**Robotic lawn mower for large lawns**

**Who and why**
- For owners and caretakers of large lawns who want longer grass kept even, unattended and without a buried boundary wire.
- Sold under a garden brand through its web shop and sent by parcel, ready to run. It must survive a 0.5 m drop in its carton.
- False stops and dull blades cause most returns. The mower must not report collisions on its steepest slope, and the owner must be able to change blades with a hand tool.

**Targets**
- 8,000 a year
- At most 850 x 700 x 400 mm and 18 kg; one person can carry it
- Cut at least 200 mm wide, height set remotely from 60 to 80 mm
- At least 0.5 m/s; climbs 40%
- 18 V; 45 W on average; 3.3 hours per charge; full again in one hour

**Use and safety**
- Outdoors in rain, wet clippings and grit; IP44
- Meets stones and roots without lasting damage
- Stops when it bumps into something from any side, when lifted, or by a hand on top
- IEC 60335-2-107

**Must work with**
- The brand's 18 V, 5 Ah packs: 98 x 44 x 72 mm, 650 g
- Its charging station: 28 V, 7 A, with two sprung contacts 78 mm apart that press down 244 mm above the lawn, and a guide wire for docking
- Satellite positioning, with corrections by 868 MHz radio

**Maker**
- An outdoor-equipment firm with assembly lines and suppliers for castings, plastics, rubber, sheet metal, machining, forgings, extrusions, springs, coatings and electronics.

---

**What the slope and the lawn ask**

At 18 kg, a 40% slope pulls back with 66 N, and rolling in grass adds about 16 N at a coefficient of 0.1. On two wheels of 126 mm radius that is 5.2 N m each. At 15.7 kg it falls to 4.5 N m, so mass decides the motor size.

For shocks I let one wheel take half the mower three times over: 15.7 x 9.81 / 2 x 3 = 231 N. The energy need is 45 W x 3.3 h = 149 Wh. One pack holds 90 Wh, so there are two, with 180 Wh.

**Two driven wheels and two casters**

Four driven wheels would grip better, but two more drives of 0.8 kg each add 1.6 kg before their wheels, and fixed wheels scrub the turf in turns. I drive two rear wheels and let two casters follow. The packs lie low behind the drive axle, where their weight helps traction.

The chassis is a closed tub. Its floor is 72 mm above the lawn at the tail and steps up to 126 mm ahead of the axle, which leaves room for the cutting disc.

**Wheel drives**

Each wheel has a bought 42 mm brushless planetary gear motor: 5 N m rated, 10 peak, 50 rpm. At 126 mm radius that is 0.66 m/s. The middle of the wheel stands 39.5 mm outside the gearbox face. The gearbox's own bearings are rated for 400 N against the 231 N shock. If the supplier confirms that rating at this overhang, no outer bearing is needed.

A stainless hub sits on the 12 mm shaft with a 4 x 4 x 16 key. At peak torque the key's flank sees about 82 MPa: 10 N m at 6.75 mm radius, over 12 x 1.5 mm. Six pegs pass the torque to the polypropylene wheel at 119 N each. The nut's washer comes down on the hub, so it stays tight when the plastic creeps.

**Casters that shed grass**

A fork traps clippings on both sides of a wheel. One bent stainless rod of 10 mm holds each caster from its inner side. It passes 11 mm clear of the tread. The shock makes at most 231 N x 52 mm = 12.0 N m at the rod's upper inner bend, about 122 MPa. An 8 mm rod would see about 239 MPa, above the roughly 205 MPa at which annealed 304 yields.

Swivel and wheel each run on two sealed 6000 bearings between a pinned collar and a screwed washer.

**Blades that give way**

A rigid steel bar of 200 x 40 x 2 mm at 2,300 rpm stores about 13 J, and a stone takes it all at once. Five swinging blades of about 2.4 g hold about 0.75 J each and fold back under the disc. Their tips run at 120 mm radius, so the cut is 240 mm wide. A 0.25 N m brushless motor drives the disc directly.

A skid plate on its own bearing slides over the grass below the blades. Three 12 mm holes in it let a 3 mm hex key reach the blade screws, and a loosened blade slides out through the 8.7 mm gap.

**Setting the height without a stall**

A screw spindle would need end switches, and would hold the disc rigidly when it meets a root. Here two parallel arms of 100 mm carry the cutting unit, and the upper one only rests on a crank pin at 9 mm radius. The crank turns all round and has no end to stall against. About half a turn moves the cut from 51 to about 92 mm, which leaves margin for sinking wheels.

The unit weighs an estimated 14 N, and the bellows may add 5.5 N. With the pin at its nearest, 35 mm from the pivot, it carries about 56 N, or 0.5 N m at the crank. The worm gear motor gives 1.5 N m and locks itself. A thin-walled rubber bellows closes the floor; its estimated 5.5 N is too little to hold the unit up.

**A shell that feels every side**

Contact strips on a fixed body at the size limit would be some 3 m long, and still wouldn't sense lifting. I float the whole shell on four rocking posts. At 14 degrees and 42 mm length, each lets it move 10 mm any way. A magnet under each post moves over a three-axis Hall sensor. The front stems also slide up 5 mm, which shows lifting at the nose.

On a 40% slope the shell, an estimated 3.9 kg, pushes each post with 3.6 N. A rubber ring round each rocker resists this.

The mower is carried by a bar moulded across the chassis tail, with 27 mm for the fingers, so the posts don't bear the mower's weight. A lift there or by the shell's tail goes unnoticed, with the blades running: the rear stems must slide too, and the bar needs a grip switch that brakes the disc. With all four stems free, a push from the side can roll the shell and press the buffers on one side too deep, so the stems' stops and springs have to be worked out. So have the switch's lever, its seal and the way of its lead through the tail wall.

**Materials at 8,000 a year**

This volume pays for injection moulds, which give ribs, bosses and seats in one shot. A thermoformed shell would need its bosses glued on.
- The skin is ASA for sunlight, and the bumper TPU.
- The chassis halves are PP-GF30. Their walls have draft, and slides form the motor sockets and the harness port.
- Motor housing, arms and blade disc are PA6-GF30, for stiffness.
- Sheet parts are stamped, hub and collars turned from bar, and post stems cold headed.

**Boards, leads and water**

Twelve boards share the work. The main board stands upright behind the wheel motors with the inverters and the charger. The satellite antenna lies high under the top cover on a steel ground plane, and a loop board in the nose reads the guide wire. The stop button moves a magnet over a closed wall, so no shaft passes through it.

The shell's leads meet in one sealed 14-pole connector in the chassis front. Each charging strip uses three poles of 3 A for its 7 A. The motor cable to the moving cutter has slack, and leads to the lid have service loops. A cord seals the halves, a membrane vents them, and the front post wells drain through the floor.

**Building and opening it**

The cutting unit, arms and height motor go into the tub first, then drives, casters, switch, packs and upright boards. The lid comes on complete with posts and controls, and 16 screws close it. Disc, skid plate and wheels follow from outside. The shell snaps onto its posts last, and its plug is screwed on from below. Service runs the other way.

**Check against the brief**

- Size: met, about 750 x 632 x 344 mm. Mass: met, 15.7 kg. Carrying: met, by the tail bar: three times the mower's weight, 462 N, at the middle of its 116 mm makes some 21 MPa, and PP-GF30 breaks at about 70.
- Cutting width: met, 240 mm. Height: met by the crank's travel, 51 to 92 mm; that the unit sinks by its own weight against bellows and cable is to be tested. The link that sets it remotely isn't in the model yet and has to be chosen.
- Speed: met, 0.66 m/s.
- Slope: motor torque is 4.5 of 5 N m at a guessed rolling coefficient of 0.1, too close to call met. The drag must be measured: past about 0.15 the drives need a higher ratio, for which the speed leaves room. Grip on wet grass is to be tested.
- Supply: met, 18 V. The 45 W average is to be tested; if it holds, 3.3 hours take 149 of 180 Wh.
- One-hour charge: missed. The charger gives 7 A, so 10 Ah take at least 86 minutes. It must give 9 A, which isn't in the model yet. At the packs' full 20.7 V that is 186 of the station's 196 W. It may never draw more than the station's 7 A, so its losses must be checked: past 10 W they slow the charge. The packs' supplier must confirm that each takes 4.5 A. That still takes at least 67 minutes, so would the buyer accept it?
- Packs: met, the bays take them with 0.8 mm of play on each side. Station contacts, guide wire, satellite positioning and radio: provided for, to be tested.
- Blade change: met, with one hex key.
- Stop when lifted at the tail, by the bar or the shell, and a guard that keeps hands and feet from the blades: both missed, and with them IEC 60335-2-107, which asks for both.
- IP44, carton drop, stones and roots, bump, lift at the nose and stop functions, the rest of IEC 60335-2-107: to be tested.
- No false stops on the slope: to be tested, since it hangs on the stiffness of the rubber rings.

One weakness and one more hazard stay open. At the highest cut the unit has almost no room left to ride up over a bump; at the 80 mm asked for it has about 12 mm, and at the lowest about 42 mm. If roots need more, the arm's stop and the lid above it must rise. And the guard round the disc ends 98 mm above the lawn, above the blades. Protection rests on the shell's hem, about 190 mm outside the blade tips at the nearest, and on the lift sensors. A child's hand or foot fits under the hem: the guard must become a comb farther out, ending below the lowest cut of 51 mm, with gaps to be worked out; it may catch roots. The comb, the bar's grip switch and the sliding rear stems aren't in the model below yet; all three hold up its release, as do the link that sets the height, the 9 A charger and the supplier's and the buyer's answers on the charge.

design.py (build123d, millimetres) builds the pieces and their assembly, and ends with product, the parts list, where each made piece names the folder of its shop programs. Its other words: bodies: what moves as one, the first standing still; joins: how the copies of a body hold; joints: a tree, each at 0 in the pose drawn; holds_by: the pair that keeps a setting, or hand, or load; stops: copies that meet at the end of a range; loops: pins that close a linkage; rolls: how it runs on the floor; springs: their two ends; cables: drawn only; order: each copy with the way it comes from, and how far; show: about six seconds of the product at work; along: threaded on before the wire is fixed; slings: cloth or cord fast to two bodies; bends: pressed aside as the other moves; yearly: how many are made in a year; spec: the ratings, loads, sizes and flows of such a product; drives: what moves each axis; tools: tool points with their payload. Part 1 of 4:

FILE: design.py
import functools
import math

from build123d import *
from build123d.topology.shape_core import SkipClean

# x runs to the mower's left, y to its tail, z up; the origin lies on the lawn under the drive axle.

# ================================================================ sizes: the outside
# The skin is drawn by ribs, here those of its left half from the tail round to the nose. A rib starts with how crisply
# the skin folds there (1 is a soft curve); its points climb from the skirt to the crown, one on each character line:
#   widest line, shoulder, foot of the shoulder, fender ridge, inner fender edge, cover seam, cover bevel,
#   rim of the sensor groove, its floor, foot of the hump, top of its flank, edge of the crown, crown
SKIRT_Z, SKIN, SEAM = 69, 3.5, 0.8
SKIRT_DRAFT = 1.5  # the skirt and the wheel arches don't tuck under
LINE_CRISP = (6, 6, 3, 3, 4, 4, 7, 4, 3, 4, 4, 6, 1)
SKIN_RIBS = [
    (1, (40, 185, 238), (40, 180, 256), (40, 173, 270), (40, 169, 277), (40, 165, 284), (40, 161, 290), (40, 157, 296), (40, 153, 302), (40, 149, 308), (40, 146, 312), (40, 142, 317), (38, 134, 321), (24, 66, 330)),
    (4, (85, 181, 238), (83, 176, 256), (80, 170, 270), (78, 166, 277), (76, 162, 284), (74, 158, 290), (72, 155, 296), (70, 151, 302), (69, 148, 307), (68, 145, 311), (67, 141, 316), (65, 133, 320), (55, 62, 330)),
    (4, (120, 175, 238), (118, 171, 256), (116, 165, 270), (112, 161, 277), (108, 158, 283), (104, 155, 289), (100, 152, 295), (97, 149, 300), (94, 146, 306), (88, 143, 312), (80, 138, 322), (74, 130, 330), (63, 58, 337)),
    (3, (160, 165, 238), (157, 161, 256), (153, 154, 274), (148, 147, 288), (140, 144, 295), (133, 143, 298), (127, 142, 300), (121, 142, 301), (115, 141, 302), (108, 140, 305), (98, 134, 322), (90, 127, 329), (68, 53, 337)),
    (1, (215, 144, 238), (210, 139, 256), (203, 125, 284), (196, 99, 314), (161, 112, 314), (142, 124, 302), (134, 124, 303), (127, 124, 304), (120, 123, 305), (112, 122, 307), (99, 118, 324), (90, 112, 331), (68, 46, 338)),
    (3, (278, 112, 238), (270, 108, 256), (258, 92, 286), (244, 70, 316), (170, 84, 323), (149, 88, 303), (140, 90, 304), (132, 92, 305), (124, 93, 306), (115, 94, 308), (99, 95, 326), (90, 92, 333), (63, 38, 339)),
    (2, (280, 58, 235), (272, 55, 253), (262, 48, 285), (250, 38, 317), (176, 66, 326), (171, 70, 304), (150, 66, 305), (138, 62, 306), (127, 58, 307), (117, 55, 310), (100, 50, 329), (90, 48, 336), (52, 24, 342)),
    (2, (281, 10, 229), (274, 5, 249), (264, 2, 282), (253, -2, 316), (182, 6, 326), (177, 0, 304), (154, 0, 305), (140, 0, 306), (128, 0, 307), (118, 0, 310), (100, 0, 331), (90, 0, 339), (46, 0, 344)),
    (2, (282, -10, 226), (275, -22, 246), (266, -26, 279), (255, -32, 312), (186, -22, 324), (164, -24, 304), (152, -24, 305), (140, -24, 306), (128, -24, 307), (118, -24, 310), (100, -26, 332), (89, -26, 339), (46, -26, 344)),
    (3, (284, -30, 217), (277, -50, 241), (268, -57, 275), (257, -68, 305), (189, -66, 318), (170, -72, 303), (156, -75, 304), (143, -75, 305), (130, -75, 306), (118, -75, 309), (99, -72, 332), (87, -68, 340), (45, -68, 344)),
    (1, (296, -78, 151), (286, -108, 198), (278, -118, 232), (267, -124, 268), (203, -122, 285), (181, -128, 294), (168, -132, 298), (153, -135, 299), (134, -138, 296), (117, -135, 305), (96, -140, 330), (79, -140, 338), (41, -135, 341)),
    (2, (315, -132, 92), (303, -173, 155), (296, -181, 169), (275, -180, 233), (258, -174, 240), (190, -192, 278), (176, -195, 286), (158, -190, 288), (133, -186, 274), (116, -185, 301), (89, -192, 325), (71, -190, 334), (37, -180, 337)),
    (1, (316, -205, 88), (305, -225, 153), (283, -240, 175), (271, -235, 220), (257, -232, 229), (218, -234, 255), (205, -235, 267), (150, -240, 281), (121, -245, 271), (106, -245, 291), (79, -246, 318), (62, -236, 328), (33, -215, 334)),
    (2, (313, -278, 88), (302, -282, 151), (276, -285, 172), (263, -284, 206), (254, -280, 217), (243, -274, 231), (231, -272, 250), (138, -285, 271), (106, -295, 267), (94, -290, 280), (73, -279, 313), (56, -257, 325), (30, -230, 332.5)),
    (1, (303, -358, 88), (290, -362, 147), (264, -362, 164), (248, -358, 189), (240, -356, 199), (231, -355, 209), (218, -352, 226), (127, -328, 260), (88, -338, 262), (79, -324, 273), (66, -295, 309), (51, -266, 323), (27, -238, 331.5)),
    (2, (274, -427, 87), (264, -421, 143), (243, -412, 159), (231, -412, 178), (223, -413, 187), (215, -414, 196), (203, -408, 212), (116, -362, 250), (77, -350, 260), (69, -335, 272), (57, -301, 308), (44, -270, 323), (23, -243, 330.8)),
    (1, (219, -478, 86), (212, -470, 142), (200, -460, 157), (191, -454, 176), (185, -449, 185), (180, -443, 194), (172, -435, 210), (103, -382, 245), (66, -354, 260), (59, -339, 272), (48, -303, 308), (37, -272, 323), (19, -246, 330.3)),
    (1, (160, -515, 85), (155, -506, 142), (148, -494, 156), (142, -485, 175), (138, -479, 185), (135, -472, 194), (129, -461, 210), (86, -390, 246), (55, -356, 261), (49, -341, 272), (39, -305, 308), (30, -273, 323), (16, -248, 329.9)),
    (1, (105, -534, 84), (102, -525, 140), (100, -513, 155), (97, -503, 173), (95, -495, 184), (93, -487, 193), (89, -467, 210), (71, -392, 249), (44, -357, 261), (39, -342, 272), (30, -306, 308), (23, -274, 323), (12, -250, 329.5)),
    (3, (72, -543, 84), (70, -537, 116), (64, -527, 138), (49, -520, 158), (50, -507, 179), (54, -487, 200), (59, -452, 221), (59, -393, 251), (33, -358, 261), (29, -343, 272), (22, -307, 308), (17, -275, 323), (9, -251, 329.3)),
    (5, (42, -548, 84), (41, -542, 114), (38, -532, 134), (36, -524, 165), (35, -515, 205), (35, -505, 246), (40, -465, 253), (44, -393, 257), (24, -358, 262), (21, -343, 272), (16, -307, 308), (12, -275, 323), (7, -252, 329.1)),
    (5, (30, -548, 84), (29, -542, 114), (28, -532, 134), (28, -524, 165), (27, -515, 205), (27, -505, 247), (28, -465, 254), (30, -393, 257), (16, -358, 262), (14, -343, 272), (11, -307, 308), (8, -275, 323), (5, -253, 328.9)),
    (5, (18, -549, 84), (19, -543, 114), (20, -532, 134), (22, -524, 165), (22, -513, 205), (22, -503, 244), (22, -465, 252), (21, -393, 257), (9, -358, 262), (8, -343, 272), (6, -307, 308), (4, -275, 323), (3, -254, 328.7)),
]
# Seams of the left half, tail to nose: (crispness, x, y, z)
TAIL_SEAM = [(1, 55, 167, 277), (5, 104, 162, 277), (3, 123, 143, 298), (1, 129, 125, 302), (4, 142, 90, 303), (4, 165, 68, 304), (4, 171, 2, 304), (4, 159, -24, 304), (1, 165, -70, 303)]
HOOD_SEAM = [(1, 180, -130, 294), (3, 189, -192, 278), (3, 243, -274, 231), (1, 231, -355, 209), (1, 218, -408, 194), (2, 207, -432, 185), (1, 170, -459, 185), (1, 130, -481, 185),
             (6, 98, -492, 184), (1, 91, -468, 205), (1, 80, -415, 238), (6, 66, -378, 253), (1, 30, -377, 258)]
CROWN_SEAM = [(5, 115, -119, 306), (5, 95, -140, 330), (1, 88, -192, 325), (1, 78, -246, 318), (2, 66, -298, 309), (1, 30, -307, 308)]
SEAM_FORK = (171, -96, 301)  # where the three seams meet
ARCH = [(230, 236), (110, 236), (56, 228), (19, 222), (-2, 216), (-14, 204), (-35, 158), (-66, 80), (-74, 69), (-86, 60)]  # (y, z) of the wheel arch
TAIL_NOTCH = [(153, 230), (153, 236), (128, 260), (118, 264)]  # (x, z) where the rear cover rises into the shell
BUMPER_SIDE = [(-355, 60), (-356, 88), (-368, 146), (-398, 159)]  # (y, z) of the bumper's end
BUMPER_TOP = [(400, 159), (101, 159), (92, 154), (68, 123), (58, 119)]  # (x, z) of its top edge
BUMPER_WALL = 6.5
BUMPER_PADS, PAD_LOW, PAD_HIGH, PAD_PROUD = [(110, 153, 14, 1), (156, 194, 1, 1), (197, 227, 1, 9)], 92, 121, 2  # from x to x, and how far each side leans in
BADGE = (21, 178, -470)  # half width, lower edge and rear end of the recess in the nose
CROWN_PANEL, CROWN_SUNK = [(50, -212), (38, -264)], 0.6  # the sunken field at the front of the top cover
HOOD_FACET, FACET_SUNK = [(116, -191), (109, -232), (95, -292), (81, -337), (84, -337), (109, -266), (124, -191)], 0.8  # the wedge ahead of each ultrasonic head
RECESS, RECESS_LOW, RECESS_LEAN, RECESS_HEM = [(54, 84), (47, -46)], 319, 22, 309  # the well round the stop button, where its slope ends
LAMP_AT, LAMP_TURN, LAMP_LENGTH, LAMP_DEPTH, LAMP_SILL, LAMP_TOP, LAMP_SCREW = (154, -449), 30, 112, 17, 11, 196, (20, 5.2)
LENS_BAND = (32, 4.5, 0.6)  # half width, height and rise of the step along the top of a lens
EAR_AT, EAR_ROLL, EAR_D = (137, -184, 288), 8, 14  # the hoods of the ultrasonic heads
EAR_OUTSIDE, EAR_INSIDE = [(24, -22), (17.5, 8), (11, 15)], [(22.4, -30), (14.4, 6.4), (9.5, 11.7)]
STRIP_AT, STRIP_TILT, STRIP_LENGTH, STRIP_WIDTH, STRIP_T, STRIP_SCREW = (28, -462, 243.5), 5, 58, 22, 0.8, (4.5, 14)
STRIP_TAB, STRIP_TAB_LENGTH, TAB_LEAD, TAB_DETENT = 6.3, 12, 1, (1.65, 4)  # a quick-connect tab 6.3 x 0.8 to IEC 61210
STRIP_BEND, STRIP_CORNER, STRIP_LEDGE = 0.8, 2, 2
# The rear cover, drawn like the skin; its lines: hem, lower crease, foot of the shield, upper crease, valley, brow, band, top
REAR_CRISP = (8, 8, 7, 7, 7, 6)
REAR_RIBS = [
    (1, (30, 176, 58), (30, 200, 106), (26, 198, 146), (24, 202, 155), (30, 197, 195), (30, 187, 236), (30, 182, 252), (30, 175, 268)),
    (7, (78, 174, 58), (62, 199, 106), (47, 197, 146), (43, 202, 155), (54, 196, 195), (66, 185, 236), (70, 179, 252), (73, 172, 268)),
    (7, (90, 182, 58), (74, 199, 107), (59, 196, 146), (55, 195, 162), (67, 179, 200), (78, 176, 232), (83, 178, 249), (85, 171, 268)),
    (1, (124, 177, 58), (126, 194, 107), (126, 190, 146), (126, 188, 163), (126, 171, 199), (126, 168, 232), (126, 170, 249), (124, 165, 268)),
    (2, (166, 161, 58), (180, 176, 108), (181, 170, 146), (182, 168, 163), (183, 152, 198), (183, 149, 232), (181, 150, 249), (178, 147, 268)),
    (1, (191, 134, 58), (196, 140, 108), (195, 136, 146), (195, 135, 163), (193, 128, 198), (193, 126, 232), (192, 126, 249), (191, 124, 268)),
    (1, (204, 70, 58), (204, 70, 108), (204, 70, 146), (204, 70, 163), (203, 70, 198), (203, 70, 232), (203, 70, 249), (203, 70, 268)),
    (9, (206, 30, 58), (206, 30, 108), (206, 30, 146), (206, 30, 163), (206, 30, 198), (206, 30, 232), (206, 30, 249), (206, 30, 268)),
]
REAR_HEM, REAR_WING = 66, [(108, 40), (106, 72), (120, 103), (121, 161), (136, 165), (129, 191), (113, 194), (98, 280)]  # (y, z) of its front edge
LABEL = (162, 118, 138)  # width, lower and upper edge of the recess for the warning label

# The shell's deck under the covers
DECK, REAR_DECK, MID_DECK, FRONT_DECK = 3, 268, 214, 172
DECK_LINE = [(230, REAR_DECK), (-138, REAR_DECK), (-250, MID_DECK), (-316, MID_DECK), (-355, 201), (-402, 190), (-412, FRONT_DECK), (-600, FRONT_DECK)]
DECK_WINDOW = [(88, 112), (106, 96), (106, 40), (138, 22), (138, -136), (172, -152), (180, -196), (212, -248), (138, -268), (138, -314), (224, -322), (219, -365), (210, -402), (186, -426), (96, -426), (84, -398), (70, -368)]
TOP_SCREWS = [(120, 108, REAR_DECK), (149, -52, REAR_DECK)]
HOOD_SCREWS = [(163, -126, REAR_DECK), (208, -291, MID_DECK), (117, -440, FRONT_DECK + 12)]
CROWN_LUG_AT, CROWN_LUG_TURN, CROWN_LUG_REACH = (72, -272, 301), 13, 14  # the hood's lugs under the top cover's front: place on the seam, its way, distance to the screw
CROWN_LUG = (21, 13.5, 14)  # length, half width, and depth of the webs
CUP_RIB_OFFSET, CUP_RIB = 12, [(160, 246), (175, 246), (221, 233), (240, 215.5)]  # the ribs on both sides of a front cup, and (x, z) of their top edge
CUP_GUSSET, CUP_DRAIN = [(194, MID_DECK - DECK), (300, 150)], (229, 5)  # (x, z) of the lower edge of the gussets under them; x and size of the drain between them
SHELL_RIBS = [*[(y, 178, 263) for y in (-75, -30, 15, 52)], *[(y, 232, 150) for y in (-142, -188, -235)]]  # y, inner and lower edge
REAR_SCREWS = [(36, 148), (92, 142)]
BUMPER_SCREWS = [(236, -386, 15), (180, -442, 50), (112, -497, 72)]  # x, y and the way that each lug points
COUPLERS, COUPLER, COUPLER_PEG = [(99, -445, FRONT_DECK - DECK), (148, -95, REAR_DECK - DECK)], (10, 30, 9), 5  # where the lamps and the ultrasonic heads plug into the harness

# Drive wheels: z of a wheel runs outward from its inner face
AXLE_Z, WHEEL_X, WHEEL_WIDTH, TYRE_R, TREAD, SIDEWALL, RIM_R, WHEEL_WALL = 126, 220, 33, 120, 6.5, 4, 104, 3.8
LUGS, LUG_HEIGHT, SPOKES = 20, 6, 6
HUB_FACE, WHEEL_SEAT, CAP_R, CAP_TOP_R, LOBE_R = 20, (2, 6), 35, 25, 46
PEGS, PEG_R, PEG_D = 6, 14, 6  # they carry the torque
WHEEL_DRAIN = (6, 8)  # radial depth and width of the windows in the inner disc

# Casters
CASTER_X, CASTER_Y, CASTER_R, CASTER_WIDTH = 161, -338, 50, 50
TRAIL, ROD_D, ROD_BEND, ROD_SIDE, ROD_KNEE, END_FLOAT = 32, 10, 15, 45, 108, 0.2
SWIVEL_Y, SWIVEL_Z, AXLE_BEARING, COLLAR = CASTER_Y - TRAIL, (129, 157), 10, 6
ROD_TAP = (5, 4.2, 13, 16)  # in both ends of a rod: thread, core hole and their depths
COLLAR_PIN = (3, 12, 0.6)  # ISO 8752: diameter, length and wall
B6000, B626 = (10, 26, 8, 14.8), (6, 19, 6, 10.2)  # bore, outside, width, inner ring
# No bearing hangs on its fit in plastic: each outer ring lies against a shoulder, and a screwed part keeps it there.
TIGHT, GLUE_GAP = 0.08, 0.1  # on the diameter: a press fit in plastic, a glued seat

# ================================================================ sizes: the inside
WALL, RIM_Z, LOW_FLOOR, HIGH_FLOOR, STEP_Y, FLANGE = 3.5, 168, 72, 126, -63, 6
FLOOR = HIGH_FLOOR + WALL
CHASSIS = [(105, 135), (160, 88), (160, -225), (198, -258), (198, -369), (174, -393)]
CHASSIS_SCREWS = [(58, 144.5), (138.7, 118.7), (169.5, 58), (169.5, -62), (169.5, -190), (207.5, -315), (130, -402.5), (40, -402.5)]
SCREW_EAR, SCREW_RIB, BOSS_HEIGHT = [(-5.8, -4), (7, -9.5), (7, 9.5), (-5.8, 4)], 3, 17  # about a screw, with x toward the wall
HANDLE_X, HANDLE_Y, HANDLE_Z, HANDLE_CHEEK = CHASSIS_SCREWS[0][0], (161, 173), (90, 103, 113), 4.6  # the bar's foot, parting and top
SWITCH_AT, SWITCH_Z, SWITCH_POCKET = (-132, 58), 84, 29  # the main switch, sunk into the floor
SWITCH_THREAD, SWITCH_BEZEL, SWITCH_ROCKER, SWITCH_TIP, SWITCH_TABS = (20, 1, 16), (24, 2), 16.6, 10, 8
DRAIN_AT, DRAIN_BORE, DRAIN_RING, DRAIN_GLAND, DRAIN_Z = (13, 26), 6.4, (10, 2), 13.2, (132, 139, 141.4, 146)  # the spigot's tip, the gland's floor and roof, the socket's top
CORD, CORD_GROOVE, LID_FLANGE, APRON_Z, DOME_Z = 3, (-0.8, 3, 2), 4, 180, 246
DOME = [(88, 127), (104, 111), (104, -245), (70, -290)]
CONSOLE, CONSOLE_Z, MAST, MAST_Z = (41, -44, 68), 292, (53, -242, -124), 296  # half width, front and rear of the two towers on the lid
HARNESS_AT, VENT_AT, BUZZER_PORT, PORT_D = (70, 148), (0, -345), (19, 14), 5  # the harness enters the front wall at this x and z
FLANGE_X, SOCKET, SOCKET_PITCH, FLANGE_T = 197, 64, 52, 4
GASKET, GASKET_GAP = (43, 51, 2), 1.6  # bore, outside, thickness; squeezed by a fifth when the flange meets the socket
GEARBOX_D, GEARBOX_LENGTH, WHEEL_MOTOR_LENGTH, GEARBOX_PCD, GEARBOX_PILOT = 42, 45, 60, 36, (25, 2)
OUTPUT_D, OUTPUT_SHOULDER, STUB_D, STUB_ENDS = 15, 12, 12, (29.5, 48)  # the gear motor's shaft: the seal's land, then the hub's seat and an M12 stub
WHEEL_KEY, KEYWAY = (4, 4, 16), (2.5, 1.8)  # DIN 6885 A, and how deep it lies in shaft and hub
HUB_NECK_D, HUB_D, HUB_T, PILOT_D = 20, 40, 9, 19
HUB_X = WHEEL_X + WHEEL_SEAT[0]
PACK, PACK_AT, PACK_PLAY, PACK_PAD, PAD_GAP = (98, 44, 72), (59, 94), 0.8, (20, 30, 3), 2
HOLDER_SCREWS = [(0, 82), (0, 106)]
BOARD_T, BOARD_HOLE, BOARD_PLAY = 1.6, 3.2, 0.5
MAIN_BOARD, MAIN_AT = (180, 150), (50, DOME_Z - WALL - BOARD_PLAY)  # upright: its y and its top edge
LOOP_BOARD, SONAR_BOARD, LOOP_Y, SONAR_Y, NOSE_BOARD_TOP = (80, 40), (120, 40), -372, -318, APRON_Z - WALL - BOARD_PLAY
FORK_X, FORK = 76, [(1, 1), (1.1, -8), (6, -17), (7.6, -17), (8, 1)]  # a prong in the lid, from the middle of the main board's top edge
HALL_BOARD, HALL_PITCH, HALL_STANDOFF = (38, 36), 28, 6
PANEL_BOARD, PANEL_AT, PANEL_PITCH = (66, 96), (0, 12, 281.4), (52, 44)
NAV_BOARD, NAV_AT, NAV_PITCH = (88, 100), (0, -183, 266), (76, 88)
GROUND_PLANE, GROUND_CORNER, GROUND_Z, GROUND_PITCH, GROUND_HOLES = (96, 108, 1), 8, 278, 90, (6, 8.5)  # holes: for the feed, and round the board's bosses
AERIAL, AERIAL_AT, AERIAL_PITCH = (20, 80, 0.8), (78, -190, DOME_Z - WALL - HALL_STANDOFF), 70  # of the correction radio, clear of the ground plane
LAMP_BOARD = (96, 17)
# Sockets: on the upright boards x and the height above the lawn, on the others their own x and y
MAIN_SOCKETS = {"left wheel": (66, 120), "right wheel": (-66, 120), "cutter": (-66, 196), "height": (80, 204), "charge": (-30, 107),
                "left battery": (79, 160), "right battery": (-79, 160), "left switch": (59, 160), "right switch": (-59, 160),
                "left bump": (56, 226), "right bump": (-56, 226), "left lift": (40, 158), "right lift": (-40, 158), "sonar": (25, 158), "loop": (-24, 158), "height sensor": (0, 226), "panel": (22, 226), "navigation": (-36, 226)}
SONAR_SOCKETS = {"main": (31, 142), "left lamp": (7, 153), "right lamp": (-7, 153), "left head": (50, 169), "right head": (-50, 169)}
LOOP_SOCKET, HALL_SOCKET, PANEL_SOCKET, NAV_SOCKET, LAMP_PADS = (-16, 146), (0, 14), (22, 10), (-36, 22), (0, 6)
ANTENNA_SOCKET, AERIAL_SOCKET = (4, 24), (0, -35)

# Posts: z of a post runs from the centre that it rocks about
POST_FEET = [(128, 62, 208), (-128, 62, 208), (160, -291, 160), (-160, -291, 160)]
TOWER, TOWER_R, TOWER_PITCH, POST_LENGTH, ROCKER_R, STEM_D, BALL_D, ROCK, LIFT = 37, 21, 54, 42, 9, 6, 10, 14, 5
ROCKER_ENDS, BUFFER_T, SPRING_SEATS, RING_MAGNET, CLIP_T = (-15, 27), 3, (-9, -25), (15, 6.2, 3), 0.7
STEM_GROOVES = (SPRING_SEATS[1] - 2 - RING_MAGNET[2] - CLIP_T, ROCKER_ENDS[0] - CLIP_T, ROCKER_ENDS[1] + BUFFER_T)
STEM_END = STEM_GROOVES[0] - 2
TOWER_TOP, TOWER_BORE, CENTRING_ENDS = 9, 17.4, (4.5, 10.5)
GROMMET_D, GROMMET_ENDS, GROMMET_NECK, CUP_DRAFT = 22, (-5, 8), 9, 3.5

DISC_Y, CUT_Z, BLADES, BLADE_R, CUT_R, BLADE = -195, 71, 5, 92, 120, (35, 18, 0.6)
BLADE_TIP = round(math.sqrt(CUT_R**2 - (BLADE[1] / 2) ** 2) - BLADE_R, 1)
BLADE_HOLE, BLADE_SHOULDER, BLADE_HEAD, BLADE_THREAD = 6.3, (6, 1.4), (9, 2.8), 7
DISC_R, DISC_RIM_Z, DISC_HUB_Z, DISC_PCD = 101, CUT_Z + 0.7, 84, 33
DISC_HUB = [(4.5, 72), (4.5, 76), (8, 78), (8, 88), (21.5, 88), (22, 88.5), (22, 93.5), (21.5, 94), (10, 94), (10, 99.5), (9.5, 100)]  # (r, z)
SKID_D, SKID_Z, SKID_T, SKID_PCD, SKID_BEARING_Z, SKID_HOLES = 204, 61, 2, 31, 66, (19, 3.3, 12)
CABLE_NOTCH = (10, 196)  # width and floor
CUP_Z, CUP_R, CUT_MOTOR, CUT_MOTOR_PCD, CUT_SHAFT = (108, 112, 145, 212), 32.5, (57, 70), 38, (10, 88)
CUT_SEAL, CUT_TAP = (10, 22, 7), (6, 12)  # the lip seal under the motor; the thread in the end of its shaft
CUT_PILOT, O_RING, O_GROOVE = 25, (48, 2), (2.7, 1.5)  # the groove's width and depth
BELLOWS_NECK, BAND, BAND_Z = (32, 34.2), (7, 0.6), 136  # the neck's radii before it is stretched; the clamp's width and thickness
WELL_R, RING_SCREW_R, GUARD = 57, 69, (127, 98, -92)  # the guard: radius, lower edge, rear end
ARM_Y, ARM_LENGTH, ARM_Z, ARM_PIN, ARM_HUBS, ARM_T = -49, 100, (168, 204), 6, (43.5, 17.5), 12
ARM_RANGE, ARM_STOP_Y, STALK = (-11.6, 12.4), -108, 25  # from the crank's lowest place to the stop in the lid; the magnet's height over the pivot
CRANK_Y, CRANK_R, CRANK_X, CRANK_PIN, CRANK_BOSS = -93, 9, (32, 41), 5, 13
CRANK_Z = ARM_Z[1] - ARM_T / 2 - CRANK_PIN / 2
BRACKET_T, BRACKET_X, BRACKET_BEND, CHEEK_CORNER = 2, 44, 2, 3
BRACKET_SCREWS = [(26, -78), (26, -106)]
CHEEK = [(-116, 0), (-68, 0), (-68, 142), (-40, 156), (-40, 220), (-126, 220), (-126, 178), (-116, 168)]  # (y, z); 0 is the bend
# The worm gear motor, to its data sheet
WORM_BOX_L = 46  # gearbox length
WORM_BOX_W = 32  # gearbox width
WORM_BOX_H = 25  # gearbox height
WORM_END = 14.5  # from the shaft to the gearbox's far end
WORM_MOTOR = 24.4  # motor diameter
WORM_MOTOR_L = 31  # motor length
WORM_SHAFT = 6  # output shaft's diameter
WORM_OUT = 14  # shaft beyond the mounting face
WORM_FLAT = 5.5  # shaft across its flat
WORM_FLAT_L = 11  # length of the flat
WORM_BACK = 0  # shaft beyond the other side (0 = one shaft end)
WORM_BOSS = 10  # diameter of the bush round the shaft
WORM_BOSS_H = 0.8  # height of that bush
WORM_HX = 33  # fixing holes, along the gearbox
WORM_HY = 18  # fixing holes, across
WORM_SCREW = 3  # fixing thread, metric coarse
WORM_DEEP = 5  # depth of the thread
WORM_TAPS = [(WORM_END - WORM_BOX_L / 2 + u * WORM_HX / 2, v * WORM_HY / 2) for u in (1, -1) for v in (1, -1)]
WORM_HOLES = [(CRANK_Y + u, CRANK_Z + v) for u, v in WORM_TAPS]

# Controls
STOP_AT, STOP_SIZE, STOP_TOP, STOP_TRAVEL, CONSOLE_TOP = 33, (54, 34), 325, 4, 306
STOP_FOOT, STOP_STEM, STOP_GUIDE = CONSOLE_TOP - 4.5, 9.6, (14, 22, 2.4)  # the guide: outside, height, and the slot that drains it
CONSOLE_SCREWS = [(31, -30), (31, 5)]
CONSOLE_DRAIN, CONSOLE_DRAIN_Y = (8, 3), (16, 50)  # width, height and places of the notches in both sides of the skirt
KEYS, KEY_Y, KEY_D, MAT, MAT_GAP = (-13, 13), -12, 13, (36, -35, 9.5, 2), 1.7  # the mat: half width, front, rear, thickness
HATCH_Y, HATCH_Z, HATCH_WIDTH, HATCH_END, HATCH_OPEN, HATCH_PIN = -30, 310.5, 56, 10, 80, (3, 64.8)

# Thread-forming screws: diameter: (pilot, clearance, boss)
TAPPING = {2.9: (2.3, 3.3, 6.5), 3.5: (2.8, 4, 8), 4.2: (3.3, 4.7, 9)}


# ================================================================ shapes that the pieces share
def slope(degrees):
    return math.tan(math.radians(degrees))


def polar(r, degrees, about=(0, 0)):
    return (about[0] + r * math.cos(math.radians(degrees)), about[1] + r * math.sin(math.radians(degrees)))


def both(half):
    """The whole outline of which the left half is given."""
    return [*half, *[(-p[0], *p[1:]) for p in half[::-1]]]


def pairs(spots):
    """Each spot on the left, then on the right."""
    return [(side * p[0], *p[1:]) for p in spots for side in (1, -1)]


def square(x0, x1, y0, y1):
    return [(x0, y0), (x1, y0), (x1, y1), (x0, y1)]


def rod(d, z0, z1, at=(0, 0), d1=None):
    """Round, d across at z0 and d1 at z1."""
    plane = Plane((at[0], at[1], z0), x_dir=(1, 0, 0), z_dir=(0, 0, z1 - z0))
    return Solid.make_cone(d / 2, d1 / 2, abs(z1 - z0), plane) if d1 else Solid.make_cylinder(d / 2, abs(z1 - z0), plane)


def boss(d, face, root, at=(0, 0), draft=0.7):
    """Round with draft: d across at its face, wider at its root."""
    return rod(d, face, root, at, d + 2 * slope(draft) * abs(root - face))


def core_pin(d, face, end, at=(0, 0)):
    """A cored pilot hole, d across where the screw grips."""
    return boss(d + 0.08, face, end, at, -0.6)


def seat(d, mouth, floor, at=(0, 0)):
    """A bearing's seat: straight for the 5 mm next to its shoulder, and flared from there to its mouth."""
    neck = floor + math.copysign(5, mouth - floor)
    return rod(d - TIGHT, neck, floor, at).fuse(rod(d - TIGHT, neck, mouth, at, d + 0.6))


def across(shape, y=0, z=0, side=1):
    """Lays a shape's z along x (side 1) or against it; its y points up."""
    return shape.moved(Location(Plane((0, y, z), x_dir=(0, side, 0), z_dir=(side, 0, 0))))


def turned(profile):
    return Solid.revolve(Face(Wire.make_polygon([(r, 0, z) for r, z in profile])), 360, Axis.Z)


def corners(points):
    """For each corner of a flat outline: the corner, the way that it moves when the outline grows by 1, and the sides' ways."""
    ps = [Vector(p[0], p[1]) for p in points]
    hand = math.copysign(1, sum(a.cross(b).Z for a, b in zip(ps, ps[1:] + ps[:1])))
    for before, p, after in zip(ps[-1:] + ps[:-1], ps, ps[1:] + ps[:1]):
        a, b = (p - before).normalized(), (after - p).normalized()
        yield p, Vector(a.Y + b.Y, -a.X - b.X) * hand / (1 + a.dot(b)), a, b, math.copysign(1, a.cross(b).Z * hand)


def outline(points, z, radius=0, grow=0):
    """A closed wire at height z, grown all round, with rounded corners."""
    if not radius:
        return Wire.make_polygon([p + out * grow + Vector(0, 0, z) for p, out, *_ in corners(points)])
    arcs = []
    for p, out, a, b, convex in corners(points):
        p, r, half = p + out * grow + Vector(0, 0, z), max(radius + convex * grow, 0.4), math.acos(a.dot(b)) / 2
        arcs.append((p - a * r * math.tan(half), p + (b - a).normalized() * r * (1 / math.cos(half) - 1), p + b * r * math.tan(half)))
    return Wire([e for arc, after in zip(arcs, arcs[1:] + arcs[:1]) for e in (Edge.make_three_point_arc(*arc), Edge.make_line(arc[2], after[0]))])


def block(points, z0, z1, radius=0, grow=0, draft=0):
    """An outline drawn from z0 to z1; it narrows on the way by the draft."""
    start = outline(points, z0, radius, grow)
    if not draft:
        return Solid.extrude(Face(start), (0, 0, z1 - z0))
    return Solid.make_loft([start, outline(points, z1, radius, grow - slope(draft) * abs(z1 - z0))], ruled=True)


def side_prism(profile, x0=-400, x1=400):
    return Solid.extrude(Face(Wire.make_polygon([(x0, y, z) for y, z in profile])), (x1 - x0, 0, 0))


def front_prism(profile, y0, y1):
    return Solid.extrude(Face(Wire.make_polygon([(x, y0, z) for x, z in profile])), (0, y1 - y0, 0))


def spun(shape, count, start=0):
    return [shape.rotate(Axis.Z, start + k * 360 / count) for k in range(count)]


def common(shapes, other):
    """What lies inside the other, of each of the shapes."""
    return [solid for shape in shapes for part in shape.intersect(other) for solid in part.solids()]


# ================================================================ sculpted faces
def flip(p):
    return Vector(-p.X, p.Y, p.Z)


def bends(points, closed):
    """The three points of each bend of a polygon, from the middle of one side to the middle of the next."""
    n = len(points)
    between = lambda a, b: [(p + q) / 2 for p, q in zip(a, b)] if isinstance(a, list) else (a + b) / 2
    if closed:
        return [(between(points[k - 1], points[k]), points[k], between(points[k], points[(k + 1) % n])) for k in range(n)]
    return [(points[0] if k == 1 else between(points[k - 1], points[k]), points[k], points[-1] if k == n - 2 else between(points[k], points[k + 1])) for k in range(1, n - 1)]


def patches(ribs, rib_crisp, line_crisp, closed):
    """One conic face at each crossing of a rib and a line; together they are smooth, and fold as crisply as asked."""
    return [Face.make_bezier_surface([list(row) for row in cell], [[1, w, 1], [v, v * w, v], [1, w, 1]])
            for strip, v in zip(bends(ribs, closed), rib_crisp)
            for cell, w in zip(zip(*(bends(rib, False) for rib in strip)), line_crisp)]


def inward(ribs, depth):
    """The ribs of a closed ring, moved into the solid by depth."""
    moved = []
    for i, rib in enumerate(ribs):
        moved.append([])
        for j, p in enumerate(rib):
            along = [ribs[(i + 1) % len(ribs)][j] - p, p - ribs[i - 1][j]]
            up = [q - r for q, r in zip(rib[max(j, 1):j + 2], rib[max(j - 1, 0):j + 1])]
            normals = [a.cross(b).normalized() for a in along for b in up if a.cross(b).length > 1e-6]
            mean = sum(normals, Vector()).normalized()
            moved[-1].append(p + mean * depth / math.sqrt(sum(n.dot(mean) for n in normals) / len(normals)))
    return moved


def rim(sheet, z):
    return Wire([e for e in sheet.edges() if all(abs((e @ t).Z - z) < 1e-4 for t in (0, 0.5, 1))])


def capped(faces, *levels):
    sheet = Shell(faces)
    return Solid(Shell([*sheet.faces(), *(Face(rim(sheet, z)) for z in levels)]))


def walled(outer, inner, *levels):
    outer, inner = Shell(outer), Shell(inner)
    return Solid(Shell([*outer.faces(), *inner.faces(), *(Face(rim(outer, z), [rim(inner, z)]) for z in levels)]))


def skin_ribs(depth):
    half = [[*map(Vector, rib[1:]), Vector(0, *rib[-1][1:])] for rib in SKIN_RIBS]
    ring = half + [[flip(p) for p in rib] for rib in half[::-1]]
    ribs = []
    for rib, (widest, out, *_), outer in zip(inward(ring, depth), corners([tuple(rib[0]) for rib in ring]), half):
        widest, height = widest - out * depth, outer[0].Z - depth / 6
        hem = widest + out * slope(SKIRT_DRAFT) * (height - SKIRT_Z)
        ribs.append([hem + Vector(0, 0, SKIRT_Z), widest + Vector(0, 0, height), *rib[1:-1], Vector(0, rib[-2].Y, rib[-2].Z)])
    tail, nose = ([Vector(0, p.Y, p.Z) for p in rib] for rib in (ribs[0], ribs[-1]))
    return [tail, *ribs, nose]


def skin_faces(depth):
    left, crisp = skin_ribs(depth), [rib[0] for rib in SKIN_RIBS]
    return patches(left, crisp, LINE_CRISP, False) + patches([[flip(p) for p in rib] for rib in left], crisp, LINE_CRISP, False)


@functools.cache
def under_skin(depth=SKIN / 2):
    """All that lies deeper than this under the skin."""
    return capped(skin_faces(depth), SKIRT_Z)


@functools.cache
def over_skin():
    with SkipClean():
        return block(square(-500, 500, -700, 300), 0, 400).cut(under_skin())


def up_to_skin(shapes):
    """Ribs and bosses, ended in the middle of the skin."""
    return Compound(shapes).cut(over_skin()).solids()


@functools.cache
def skin(wall=SKIN):
    return walled(skin_faces(0), skin_faces(wall), SKIRT_Z)


def fence(seam, grow, low=150, high=360):
    """The room inside a closed seam, grown all round; its wall has a degree of draft."""
    ribs = [[p + out * (grow + slope(1) * (z - q[3])) + Vector(0, 0, z) for z in (low, (low + high) / 2, high)] for q, (p, out, *_) in zip(seam, corners([q[1:3] for q in seam]))]
    return capped(patches(ribs, [q[0] for q in seam], [1], True), low, high)


def whole(seam):
    return [*seam, *[(w, -x, y, z) for w, x, y, z in seam[::-1]]]


def rear_faces(depth):
    half = [[*map(Vector, rib[1:])] for rib in REAR_RIBS]
    ring = half + [[flip(p) for p in rib] for rib in half[::-1]]
    level = lambda p, q: Vector(p.X, p.Y, q.Z)
    moved = [[level(rib[0], old[0]), *rib[1:-1], level(rib[-1], old[-1])] for rib, old in zip(inward(ring, depth), ring)]
    crisp = [rib[0] for rib in REAR_RIBS]
    return patches(moved, crisp + crisp[::-1], REAR_CRISP, True)


REAR_LEVELS = (REAR_RIBS[0][1][2], REAR_RIBS[0][-1][2])


@functools.cache
def under_rear(depth=SKIN / 2):
    return capped(rear_faces(depth), *REAR_LEVELS)


# ================================================================ the shell and its covers
OPENING = whole([*TAIL_SEAM, (1, *SEAM_FORK), *HOOD_SEAM])
LAMPS = [Location((side * LAMP_AT[0], LAMP_AT[1], FRONT_DECK), (0, 0, side * LAMP_TURN)) for side in (1, -1)]
EARS = [Location((side * EAR_AT[0], *EAR_AT[1:]), (0, side * EAR_ROLL, 0)) for side in (1, -1)]
STRIPS = [Location((side * STRIP_AT[0], *STRIP_AT[1:]), (STRIP_TILT, 0, 90 - side * 90)) for side in (1, -1)]
CROWN_LUGS = [Location((side * CROWN_LUG_AT[0], *CROWN_LUG_AT[1:]), (0, 0, 90 - side * (90 + CROWN_LUG_TURN))) for side in (1, -1)]
CROWN_SCREWS = [tuple((CROWN_LUGS[0] * Pos(-CROWN_LUG_REACH, 0)).position)]
LAMP_SCREWS = [tuple((place * Pos(side * LAMP_SCREW[0], LAMP_SCREW[1])).position) for place in LAMPS for side in (1, -1)]
STRIP_SCREWS = [place * Pos(STRIP_SCREW[0], side * STRIP_SCREW[1], -STRIP_LEDGE) for place in STRIPS for side in (1, -1)]
PIVOTS = [(x, y, z + TOWER) for x, y, z in POST_FEET]
BALLS = [(x, y, z + POST_LENGTH) for x, y, z in PIVOTS]
BUMPER_Z, REAR_Z = BUMPER_TOP[0][1] - SEAM, TAIL_NOTCH[-1][1] - SEAM


def over_deck(rise=0):
    return side_prism([*[(y, z + rise) for y, z in DECK_LINE], (-600, 400), (230, 400)])


def arch_room(grow=0):
    """The wheel arches and the place of the rear cover."""
    return [side_prism([*[(y - grow, z + grow) for y, z in ARCH], (230, 60)]), front_prism(both([(x + grow, z + grow) for x, z in TAIL_NOTCH]), 150, 230)]


def bumper_room(grow=0):
    side = side_prism([*[(y + grow, z + grow) for y, z in BUMPER_SIDE], (-410, 170), (-600, 170), (-600, 60 + grow)], -390, 390)
    return common([side], front_prism(both([(400, 40), *[(x - grow, z + grow) for x, z in BUMPER_TOP]]), -610, -300))[0]


def strip_notch(grow=0, top=20):
    return block(square(-3.5, 30, -STRIP_LENGTH / 2 - 2.3, STRIP_LENGTH / 2 + 2.3), -grow, top, grow=grow, draft=-6)


def cup_ribs(profile, edge, root):
    """A pair of ribs of this (x, z) outline at each front cup; they thicken from the height of their edge to that of their root."""
    ys = [BALLS[2][1] + side * CUP_RIB_OFFSET for side in (1, -1)]
    left = [rib for y in ys for rib in common([block(square(150, 330, y - 0.75, y + 0.75), edge, root, draft=-0.55)], front_prism(profile, y - 5, y + 5))]
    return left + [rib.mirror(Plane.YZ) for rib in left]


@functools.cache
def make_body_shell():
    pilot, clear, boss_d = TAPPING[4.2]
    with SkipClean(), BuildPart() as shell:
        add(skin(), clean=False)
        add(skin_bosses([(x, y, BUMPER_Z) for x, y, _ in BUMPER_SCREWS]), clean=False)
        # a sunken deck carries the covers, the lamps and the four cups that sit on the posts
        add(common(common([fence(OPENING, DECK)], over_deck(-DECK)), under_skin()), clean=False)
        (heel, _), (toe, hem) = CUP_GUSSET
        add(up_to_skin(cup_ribs([*CUP_GUSSET, (toe, 240), (heel, 240)], hem - 1, 241)), clean=False)
        add(common([fence(OPENING, 0)], over_deck()), mode=Mode.SUBTRACT, clean=False)
        add(block(both(DECK_WINDOW), 160, 300, 5), mode=Mode.SUBTRACT, clean=False)
        add(arch_room(), mode=Mode.SUBTRACT, clean=False)
        add(bumper_room(), mode=Mode.SUBTRACT, clean=False)
        cups = [(x, y, z + GROMMET_ENDS[1], REAR_DECK if y > 0 else MID_DECK) for x, y, z in BALLS]
        add([boss(GROMMET_D + 2 * DECK, top + DECK, deck - 1, (x, y), CUP_DRAFT) for x, y, top, deck in cups], clean=False)
        # ribs and gussets carry the front cups out to the skin, and a hole drains the deck between them
        (inner, crest), *_, (outer, _) = CUP_RIB
        add(cup_ribs([*CUP_RIB, (outer, MID_DECK - 1), (inner, MID_DECK - 1)], crest + 1, MID_DECK - 2), clean=False)
        add([rod(CUP_DRAIN[1], MID_DECK - DECK - 1, MID_DECK + 1, p) for p in pairs([(CUP_DRAIN[0], BALLS[2][1])])], mode=Mode.SUBTRACT, clean=False)
        add([boss(GROMMET_D - 0.4, top, deck - DECK - 1, (x, y), CUP_DRAFT) for x, y, top, deck in cups], mode=Mode.SUBTRACT, clean=False)
        add([rod(GROMMET_NECK, top - 1, top + DECK + 1, (x, y)) for x, y, top, _ in cups], mode=Mode.SUBTRACT, clean=False)
        # ledges in the nose for the charging strips
        add(up_to_skin([strip_notch(DECK).moved(place) for place in STRIPS]), clean=False)
        add([strip_notch().moved(place) for place in STRIPS], mode=Mode.SUBTRACT, clean=False)
        add([block(square(-3.4, 0.2, -4, 4), -6, 2).moved(place) for place in STRIPS], mode=Mode.SUBTRACT, clean=False)
        add([rod(3.8, place.position.Z - 1, place.position.Z + 5, tuple(place.position)) for place in STRIP_SCREWS], mode=Mode.SUBTRACT, clean=False)
        add([rod(6.4, 0, -2, d1=7.2).moved(place) for place in STRIP_SCREWS], mode=Mode.SUBTRACT, clean=False)
        half, low, end = BADGE
        add(block(square(-half, half, -540, end), low, 270, draft=-0.6).cut(under_skin(1.2)), mode=Mode.SUBTRACT, clean=False)
        add(up_to_skin([block(square(side * x, side * 330, y - 0.75, y + 0.75), z, 330, draft=-0.55) for y, x, z in SHELL_RIBS for side in (1, -1)]), clean=False)
        # pedestals for the hood, bosses for the rear cover, holes for the covers and the lamps
        add([boss(boss_d + 5, p[2], FRONT_DECK - 1, p, 1) for p in pairs(HOOD_SCREWS[-1:])], clean=False)
        add([boss(boss_d, p[2] - DECK, FRONT_DECK - DECK - 1, p, 1) for p in pairs(HOOD_SCREWS[-1:])], mode=Mode.SUBTRACT, clean=False)
        add([boss(boss_d, REAR_Z + 16, REAR_Z, p) for p in pairs(REAR_SCREWS)], clean=False)
        add([core_pin(pilot, REAR_Z, REAR_Z + 14, p) for p in pairs(REAR_SCREWS)], mode=Mode.SUBTRACT, clean=False)
        add([rod(clear, p[2] - DECK - 1, p[2] + 1, p) for p in pairs(TOP_SCREWS + HOOD_SCREWS)] + [rod(TAPPING[2.9][1], p[2] - DECK - 1, p[2] + 1, p) for p in LAMP_SCREWS], mode=Mode.SUBTRACT, clean=False)
        add([rod(COUPLER_PEG + 0.2, p[2] - 1, p[2] + DECK + 1, p) for p in pairs(COUPLERS)], mode=Mode.SUBTRACT, clean=False)
    return shell.part


def skin_bosses(spots):
    """Screw bosses that hang from the skin, cored right up to it."""
    pilot, _, boss_d = TAPPING[4.2]
    return up_to_skin([boss(boss_d - 0.6, p[2], p[2] + 60, p, 0.55).cut(core_pin(pilot + 0.06, p[2], p[2] + 60, p)) for p in pairs(spots)])


def ear(section, length, sink):
    """A hood that runs back from the ultrasonic head and dies into the cover."""
    ring = lambda y, narrow, drop: Wire.make_polygon([(u * narrow, y, w - drop) for u, w in both(section)])
    return Solid.make_loft([ring(0, 1, 0), ring(16, 1, 0), ring(length, 0.7, sink)], ruled=True)


def hood_facets(grow=0):
    return [block([(side * x, y) for x, y in HOOD_FACET], 240, 320, grow=grow - 0.6, draft=-1) for side in (1, -1)]


def lug_blank():
    length, half, _ = CROWN_LUG
    return block(square(-length, DECK - 0.5, -half, half), -DECK, 25, draft=-0.6)


def lug_room():
    """Over a lug's shelf, where a boss of the top cover comes down."""
    length, half, _ = CROWN_LUG
    return block(square(-length - 0.5, -0.5, -half - 0.5, half + 0.5), 0, 26, draft=-3)


def crown_lug():
    """It hangs from the hood's edge, and reaches under the top cover on two webs."""
    length, half, depth = CROWN_LUG
    side = front_prism([(1 - length, 1 - DECK), (1 - length, -DECK - 2), (0, -depth), (40, -depth), (40, 25), (0, 25), (-4, 1 - DECK)], -half, half)
    webs = common([block(square(-length, 41, v - 0.75, v + 0.75), -depth - 1, 26, draft=-0.55) for v in (half - 1.5, 1.5 - half)], side)
    return lug_blank().fuse(*webs).cut(lug_room())


@functools.cache
def make_hood():
    crown = [(9, *SEAM_FORK), *CROWN_SEAM]
    left = [*crown[::-1], *HOOD_SEAM]
    with SkipClean(), BuildPart() as hood:
        add(common([skin()], fence(whole(left), -SEAM, LAMP_TOP)), clean=False)
        add([ear(EAR_OUTSIDE, 68, 4.5).moved(place).cut(under_skin()) for place in EARS], clean=False)
        add([ear(EAR_INSIDE, 48, 3.5).moved(place) for place in EARS], mode=Mode.SUBTRACT, clean=False)
        add([facet.cut(under_skin(FACET_SUNK)) for facet in hood_facets()], mode=Mode.SUBTRACT, clean=False)
        add(skin_bosses(HOOD_SCREWS), clean=False)
        add(up_to_skin([crown_lug().moved(place) for place in CROWN_LUGS]), clean=False)
        add([rod(TAPPING[4.2][1], p[2] - DECK - 1, p[2] + 1, p) for p in pairs(CROWN_SCREWS)], mode=Mode.SUBTRACT, clean=False)
    return hood.part


def well(grow=0, low=RECESS_HEM):
    """It slopes in from the crown, then drops almost straight."""
    rings = [(low, -slope(2) * (RECESS_LOW - low)), (RECESS_LOW - grow / 5, 0), (352, slope(RECESS_LEAN) * (352 - RECESS_LOW + grow / 5))]
    return Solid.make_loft([outline(both(RECESS), z, 11, grow + wider) for z, wider in rings], ruled=True)


def crown_panel(grow=0):
    return block(both(CROWN_PANEL), 315, 345, 6, grow, -3)


@functools.cache
def make_top_cover():
    with SkipClean(), BuildPart() as cover:
        add(common([skin()], fence(whole([*TAIL_SEAM, (9, *SEAM_FORK), *CROWN_SEAM]), -SEAM / 2)), clean=False)
        add(common([well(DECK)], under_skin()), clean=False)
        add(well(0, RECESS_HEM - 3), mode=Mode.SUBTRACT, clean=False)
        add(crown_panel().cut(under_skin(CROWN_SUNK)), mode=Mode.SUBTRACT, clean=False)
        add(skin_bosses(TOP_SCREWS + CROWN_SCREWS), clean=False)
    return cover.part

def bumper_pad(x0, x1, lean0, lean1):
    """A pad that stands proud of the bumper at its top and dies into it below."""
    front = lambda x, z: min(p.Y for p, _ in under_skin(0).find_intersection_points(Axis((x, -600, z), (0, 1, 0))))
    rings = []
    for z, proud, lean in ((PAD_LOW, -0.6, 0), (PAD_HIGH - 2, PAD_PROUD, 1), (PAD_HIGH, PAD_PROUD * 0.7, 1.4)):
        xs = (x0 + lean * lean0, (x0 + x1) / 2, x1 - lean * lean1)
        face, root = ([Vector(x, front(x, z) + off, z) for x in xs] for off in (-proud, 3))
        rings.append(Wire([Edge.make_three_point_arc(*face), Edge.make_line(face[2], root[2]), Edge.make_three_point_arc(*root[::-1]), Edge.make_line(root[0], face[0])]))
    return Solid.make_loft(rings, ruled=True)


@functools.cache
def make_bumper():
    spots = [(side * x, y, 90 - side * (90 + way)) for x, y, way in BUMPER_SCREWS for side in (1, -1)]
    lugs = [block(square(-7, 60, -11, 11), BUMPER_Z, BUMPER_Z - 4, 6).moved(Location((x, y), way)) for x, y, way in spots]
    web = common([block(square(0, 80, -1.9, 1.9), BUMPER_Z - 2, 76, draft=0.6)], front_prism([(2, BUMPER_Z - 2), (78, BUMPER_Z - 2), (78, 77), (30, 77)], -5, 5))[0]
    gussets = [web.moved(Location((x, y), way) * Pos(0, v)) for x, y, way in spots for v in (-8, 8)]
    pads = [bumper_pad(*span) for span in BUMPER_PADS]
    with SkipClean(), BuildPart() as bumper:
        add(common([skin(BUMPER_WALL)], bumper_room(-SEAM)), clean=False)
        add(pads + [pad.mirror(Plane.YZ) for pad in pads], clean=False)
        add(up_to_skin(lugs), clean=False)
        add(up_to_skin(gussets), clean=False)
        add([rod(TAPPING[4.2][1], BUMPER_Z - 5, BUMPER_Z + 1, p) for p in spots], mode=Mode.SUBTRACT, clean=False)
    return bumper.part


def wing_room(grow=0):
    return side_prism([*[(y + grow, z) for y, z in REAR_WING], (0, 280), (0, 40)])


@functools.cache
def make_rear_cover():
    width, low, high = LABEL
    (x0, z0), (x1, z1), (x2, _) = TAIL_NOTCH[1:]
    edge = lambda y, d: Wire.make_polygon([(x, y, z) for x, z in both([(250, REAR_HEM + d), (250, z0 - SEAM - d), (x0 - SEAM - d, z0 - SEAM - d), (x1 - SEAM - d, z1 - SEAM - d), (x2 - SEAM - 3 * d, REAR_Z)])])
    taper = lambda y: slope(0.6) * (180 - y)  # its edges have draft toward the nose
    lugs = [side_prism([(y - 7, REAR_Z), (200, REAR_Z), (200, REAR_Z - DECK - 0.6), (y + 4, REAR_Z - DECK), (y - 4, REAR_Z - DECK), (y - 7, REAR_Z - DECK + 0.1)], x - 8, x + 8) for x, y in pairs(REAR_SCREWS)]
    web = lambda x, y: common([block([(x - 1.1, y - 7), (x + 1.1, y - 7), (x + 1.8, 215), (x - 1.8, 215)], 200, REAR_Z)], side_prism([(y - 7, REAR_Z), (y - 7, REAR_Z - DECK), (186, 205), (215, 205), (215, REAR_Z)]))[0]
    with SkipClean(), BuildPart() as cover:
        add(common([walled(rear_faces(0), rear_faces(SKIN), *REAR_LEVELS)], Solid.make_loft([edge(y, taper(y)) for y in (60, 230)], ruled=True)), clean=False)
        add(wing_room(), mode=Mode.SUBTRACT, clean=False)
        add(common(lugs, under_rear()), clean=False)
        add(common([web(x + u, y) for x, y in pairs(REAR_SCREWS) for u in (-8, 8)], under_rear()), clean=False)
        add([rod(TAPPING[4.2][1], REAR_Z - 4, REAR_Z + 1, p) for p in pairs(REAR_SCREWS)], mode=Mode.SUBTRACT, clean=False)
        add(front_prism(square(-width / 2, width / 2, low, high), 185, 220).cut(under_rear(0.6)), mode=Mode.SUBTRACT, clean=False)
    return cover.part


LAMP_PLAN = square(-LAMP_LENGTH / 2, LAMP_LENGTH / 2, 0, LAMP_DEPTH)
LAMP_HEIGHT, LAMP_BOARD_Y = LAMP_TOP - FRONT_DECK - 2.2, 11
LAMP_LEAD_Z = LAMP_HEIGHT - 2.7


def lamp_notches():
    """The window, and the way out for the cable."""
    return [block(square(-LAMP_LENGTH / 2 + 4, LAMP_LENGTH / 2 - 4, -1, 2.6), LAMP_HEIGHT, LAMP_SILL, draft=1), block(square(-2.5, 2.5, LAMP_DEPTH - 2.6, LAMP_DEPTH + 1), LAMP_HEIGHT, LAMP_HEIGHT - 5, draft=1)]


def make_lamp_housing():
    pilot, _, boss_d = TAPPING[2.9]
    screws = pairs([LAMP_SCREW])
    with BuildPart() as housing:
        add(block(LAMP_PLAN, LAMP_HEIGHT, 0, 3, draft=0.7))
        add(block(LAMP_PLAN, LAMP_HEIGHT, 2, 3, -2, 0.7), mode=Mode.SUBTRACT)
        add(lamp_notches(), mode=Mode.SUBTRACT)
        add([boss(boss_d, 9.5, 1, p) for p in screws])
        add([core_pin(pilot, 0, 7.8, p) for p in screws], mode=Mode.SUBTRACT)
        add([block(square(x - 2, x + 2, LAMP_BOARD_Y - 3.5, LAMP_DEPTH - 1), 1, 12, draft=0.7) for x in (-LAMP_BOARD[0] / 2, LAMP_BOARD[0] / 2)])
        add(block(square(-LAMP_BOARD[0] / 2, LAMP_BOARD[0] / 2, LAMP_BOARD_Y - BOARD_T, LAMP_BOARD_Y), LAMP_HEIGHT - LAMP_BOARD[1] - 0.2, 13, grow=0.1, draft=-0.7), mode=Mode.SUBTRACT)
    return housing.part


def make_lamp_lens():
    half, top = LAMP_LENGTH / 2 - 4.2, LAMP_HEIGHT + 1.7
    with BuildPart() as lens:
        with BuildSketch(Plane.XY.offset(LAMP_HEIGHT)):  # the bowed front, glued to the housing's sill from end to end
            with BuildLine():
                ThreePointArc((-half, -0.6), (0, -4), (half, -0.6))
                Line((half, -0.6), (half, 2))
                ThreePointArc((half, 2), (0, 1.2), (-half, 2))
                Line((-half, 2), (-half, -0.6))
            make_face()
        extrude(amount=LAMP_HEIGHT - LAMP_SILL - 0.2, dir=(0, 0, -1), taper=1)
        reach, height, rise = LENS_BAND
        edge = -4 + 3.4 * (reach / half) ** 2
        with BuildSketch(Plane.XY.offset(LAMP_HEIGHT)):  # the step along its top
            with BuildLine():
                ThreePointArc((-reach, edge - rise), (0, -4 - rise), (reach, edge - rise))
                Polyline((reach, edge - rise), (reach + 2, -1), (-reach - 2, -1), (-reach, edge - rise))
            make_face()
        extrude(amount=height, dir=(0, 0, -1), taper=1)
        with BuildSketch(Plane.XY.offset(LAMP_HEIGHT)):  # the lid
            with BuildLine():
                ThreePointArc((-half, -0.6), (0, -4), (half, -0.6))
                Polyline((half, -0.6), (half, 2), (-half, 2), (-half, -0.6))
            make_face()
            add(Face(outline(LAMP_PLAN, 0, 3)))
        extrude(amount=top - LAMP_HEIGHT, dir=(0, 0, 1))
    return lens.part


def make_sonar_sleeve():
    (u0, w0), (u1, w1), crown = EAR_INSIDE
    foot = -11
    with BuildPart() as sleeve:
        add(front_prism(both([(u1 + (u0 - u1) * (w1 - foot) / (w1 - w0), foot), (u1, w1), crown]), 2, 15))
        with BuildSketch(Plane.XZ.offset(-2)):
            Circle(EAR_D / 2 + 2.5)
        extrude(amount=1.5)
        with BuildSketch(Plane.XZ):
            Circle(EAR_D / 2 - 0.2)  # stretched over the head
        extrude(amount=-11, mode=Mode.SUBTRACT)
        with BuildSketch(Plane.XZ):
            Circle(3)
        extrude(amount=-16, mode=Mode.SUBTRACT)
    return sleeve.part


def make_charging_strip():
    r, t = STRIP_BEND, STRIP_T
    with BuildPart() as strip:
        with BuildSketch():
            with Locations((STRIP_WIDTH / 2, 0)):
                RectangleRounded(STRIP_WIDTH, STRIP_LENGTH, STRIP_CORNER)
            with Locations(*[(STRIP_SCREW[0], side * STRIP_SCREW[1]) for side in (1, -1)]):
                Circle(TAPPING[2.9][1] / 2, mode=Mode.SUBTRACT)
        extrude(amount=t)
        with BuildSketch(Plane.XZ):  # the tab that takes the lead's receptacle
            with BuildLine():
                Line((0, 0), (0, t))
                RadiusArc((0, t), (-r - t, -r), -(r + t))
                Polyline((-r - t, -r), (-r - t, -r - STRIP_TAB_LENGTH), (-r, -r - STRIP_TAB_LENGTH), (-r, -r))
                RadiusArc((-r, -r), (0, 0), r)
            make_face()
        extrude(amount=STRIP_TAB / 2, both=True)
        tip, (detent, back) = -r - STRIP_TAB_LENGTH, TAB_DETENT
        chamfer(strip.edges().filter_by(Axis.X).group_by(Axis.Z)[0], TAB_LEAD)
        add(across(rod(detent, -r - t, -r), 0, tip + back), mode=Mode.SUBTRACT)
    return strip.part


def make_strip_holder():
    half, top, reach = STRIP_LENGTH / 2 + 2, 9, STRIP_WIDTH - 0.6
    screws = [(STRIP_SCREW[0], side * STRIP_SCREW[1]) for side in (1, -1)]
    roofed = lambda depth: common([block(square(-3.2, reach, -half, half), STRIP_T, top, grow=-depth, draft=1)], front_prism([(-9, 0), (26, 0), (26, 2.7 - depth * 0.9), (12, top - depth), (-9, top - depth)], -40, 40))
    with BuildPart() as holder:
        add(roofed(0))
        add([block(square(-3.2, reach, side * (half - 1.8), side * half), STRIP_T, 0, draft=1) for side in (1, -1)])
        add(roofed(2), mode=Mode.SUBTRACT)
        add([boss(TAPPING[2.9][2], STRIP_T, top - 1, p) for p in screws])
        add([core_pin(TAPPING[2.9][0], STRIP_T, top - 1, p) for p in screws], mode=Mode.SUBTRACT)
    return holder.part


# ================================================================ wheels
WHEEL_SHOULDER, CAP_PARTING = WHEEL_WIDTH - SIDEWALL, HUB_FACE + 1.5
TAB = [(83, 10.5), (RIM_R - 1, 25), (TYRE_R + 5, 30)]
HOOK_X, HOOK_WIDTH, HOOK_BARB = (23, 25), 12, 0.7  # the hub cap's two hooks
PEG_HOLES = [polar(PEG_R, (k + 0.5) * 360 / PEGS) for k in range(PEGS)]
LOBE_PLAN = [(24, -17), (LOBE_R, -8), (LOBE_R, 8), (24, 17)]


def wheel_pockets(grow):
    """The six dished pockets between the spokes."""
    wedge = lambda z, apex: outline([(apex, 0), (apex + 75, -55), (apex + 75, 55)], z, 3, grow)
    dish = turned([(25, 9 - grow), (77 + grow / 2, 9 - grow), (98 + grow, 29 - grow / 2), (98 + grow, 38), (25, 38)])
    return spun(common([Solid.make_loft([wedge(4, 49), wedge(36, 33)], ruled=True)], dish)[0], SPOKES)


def tyre_tabs():
    """Three tongues of the tyre that reach over the rim, sunk into the wheel."""
    tab = block([*TAB, *[(r, -w) for r, w in TAB[::-1]]], WHEEL_SHOULDER - 1.5, WHEEL_WIDTH + 0.8, draft=1)
    return spun(common([tab], rod(2 * TYRE_R - 3, WHEEL_SHOULDER - 2, WHEEL_WIDTH + 1, d1=2 * TYRE_R - 3.6))[0], 3, 90)
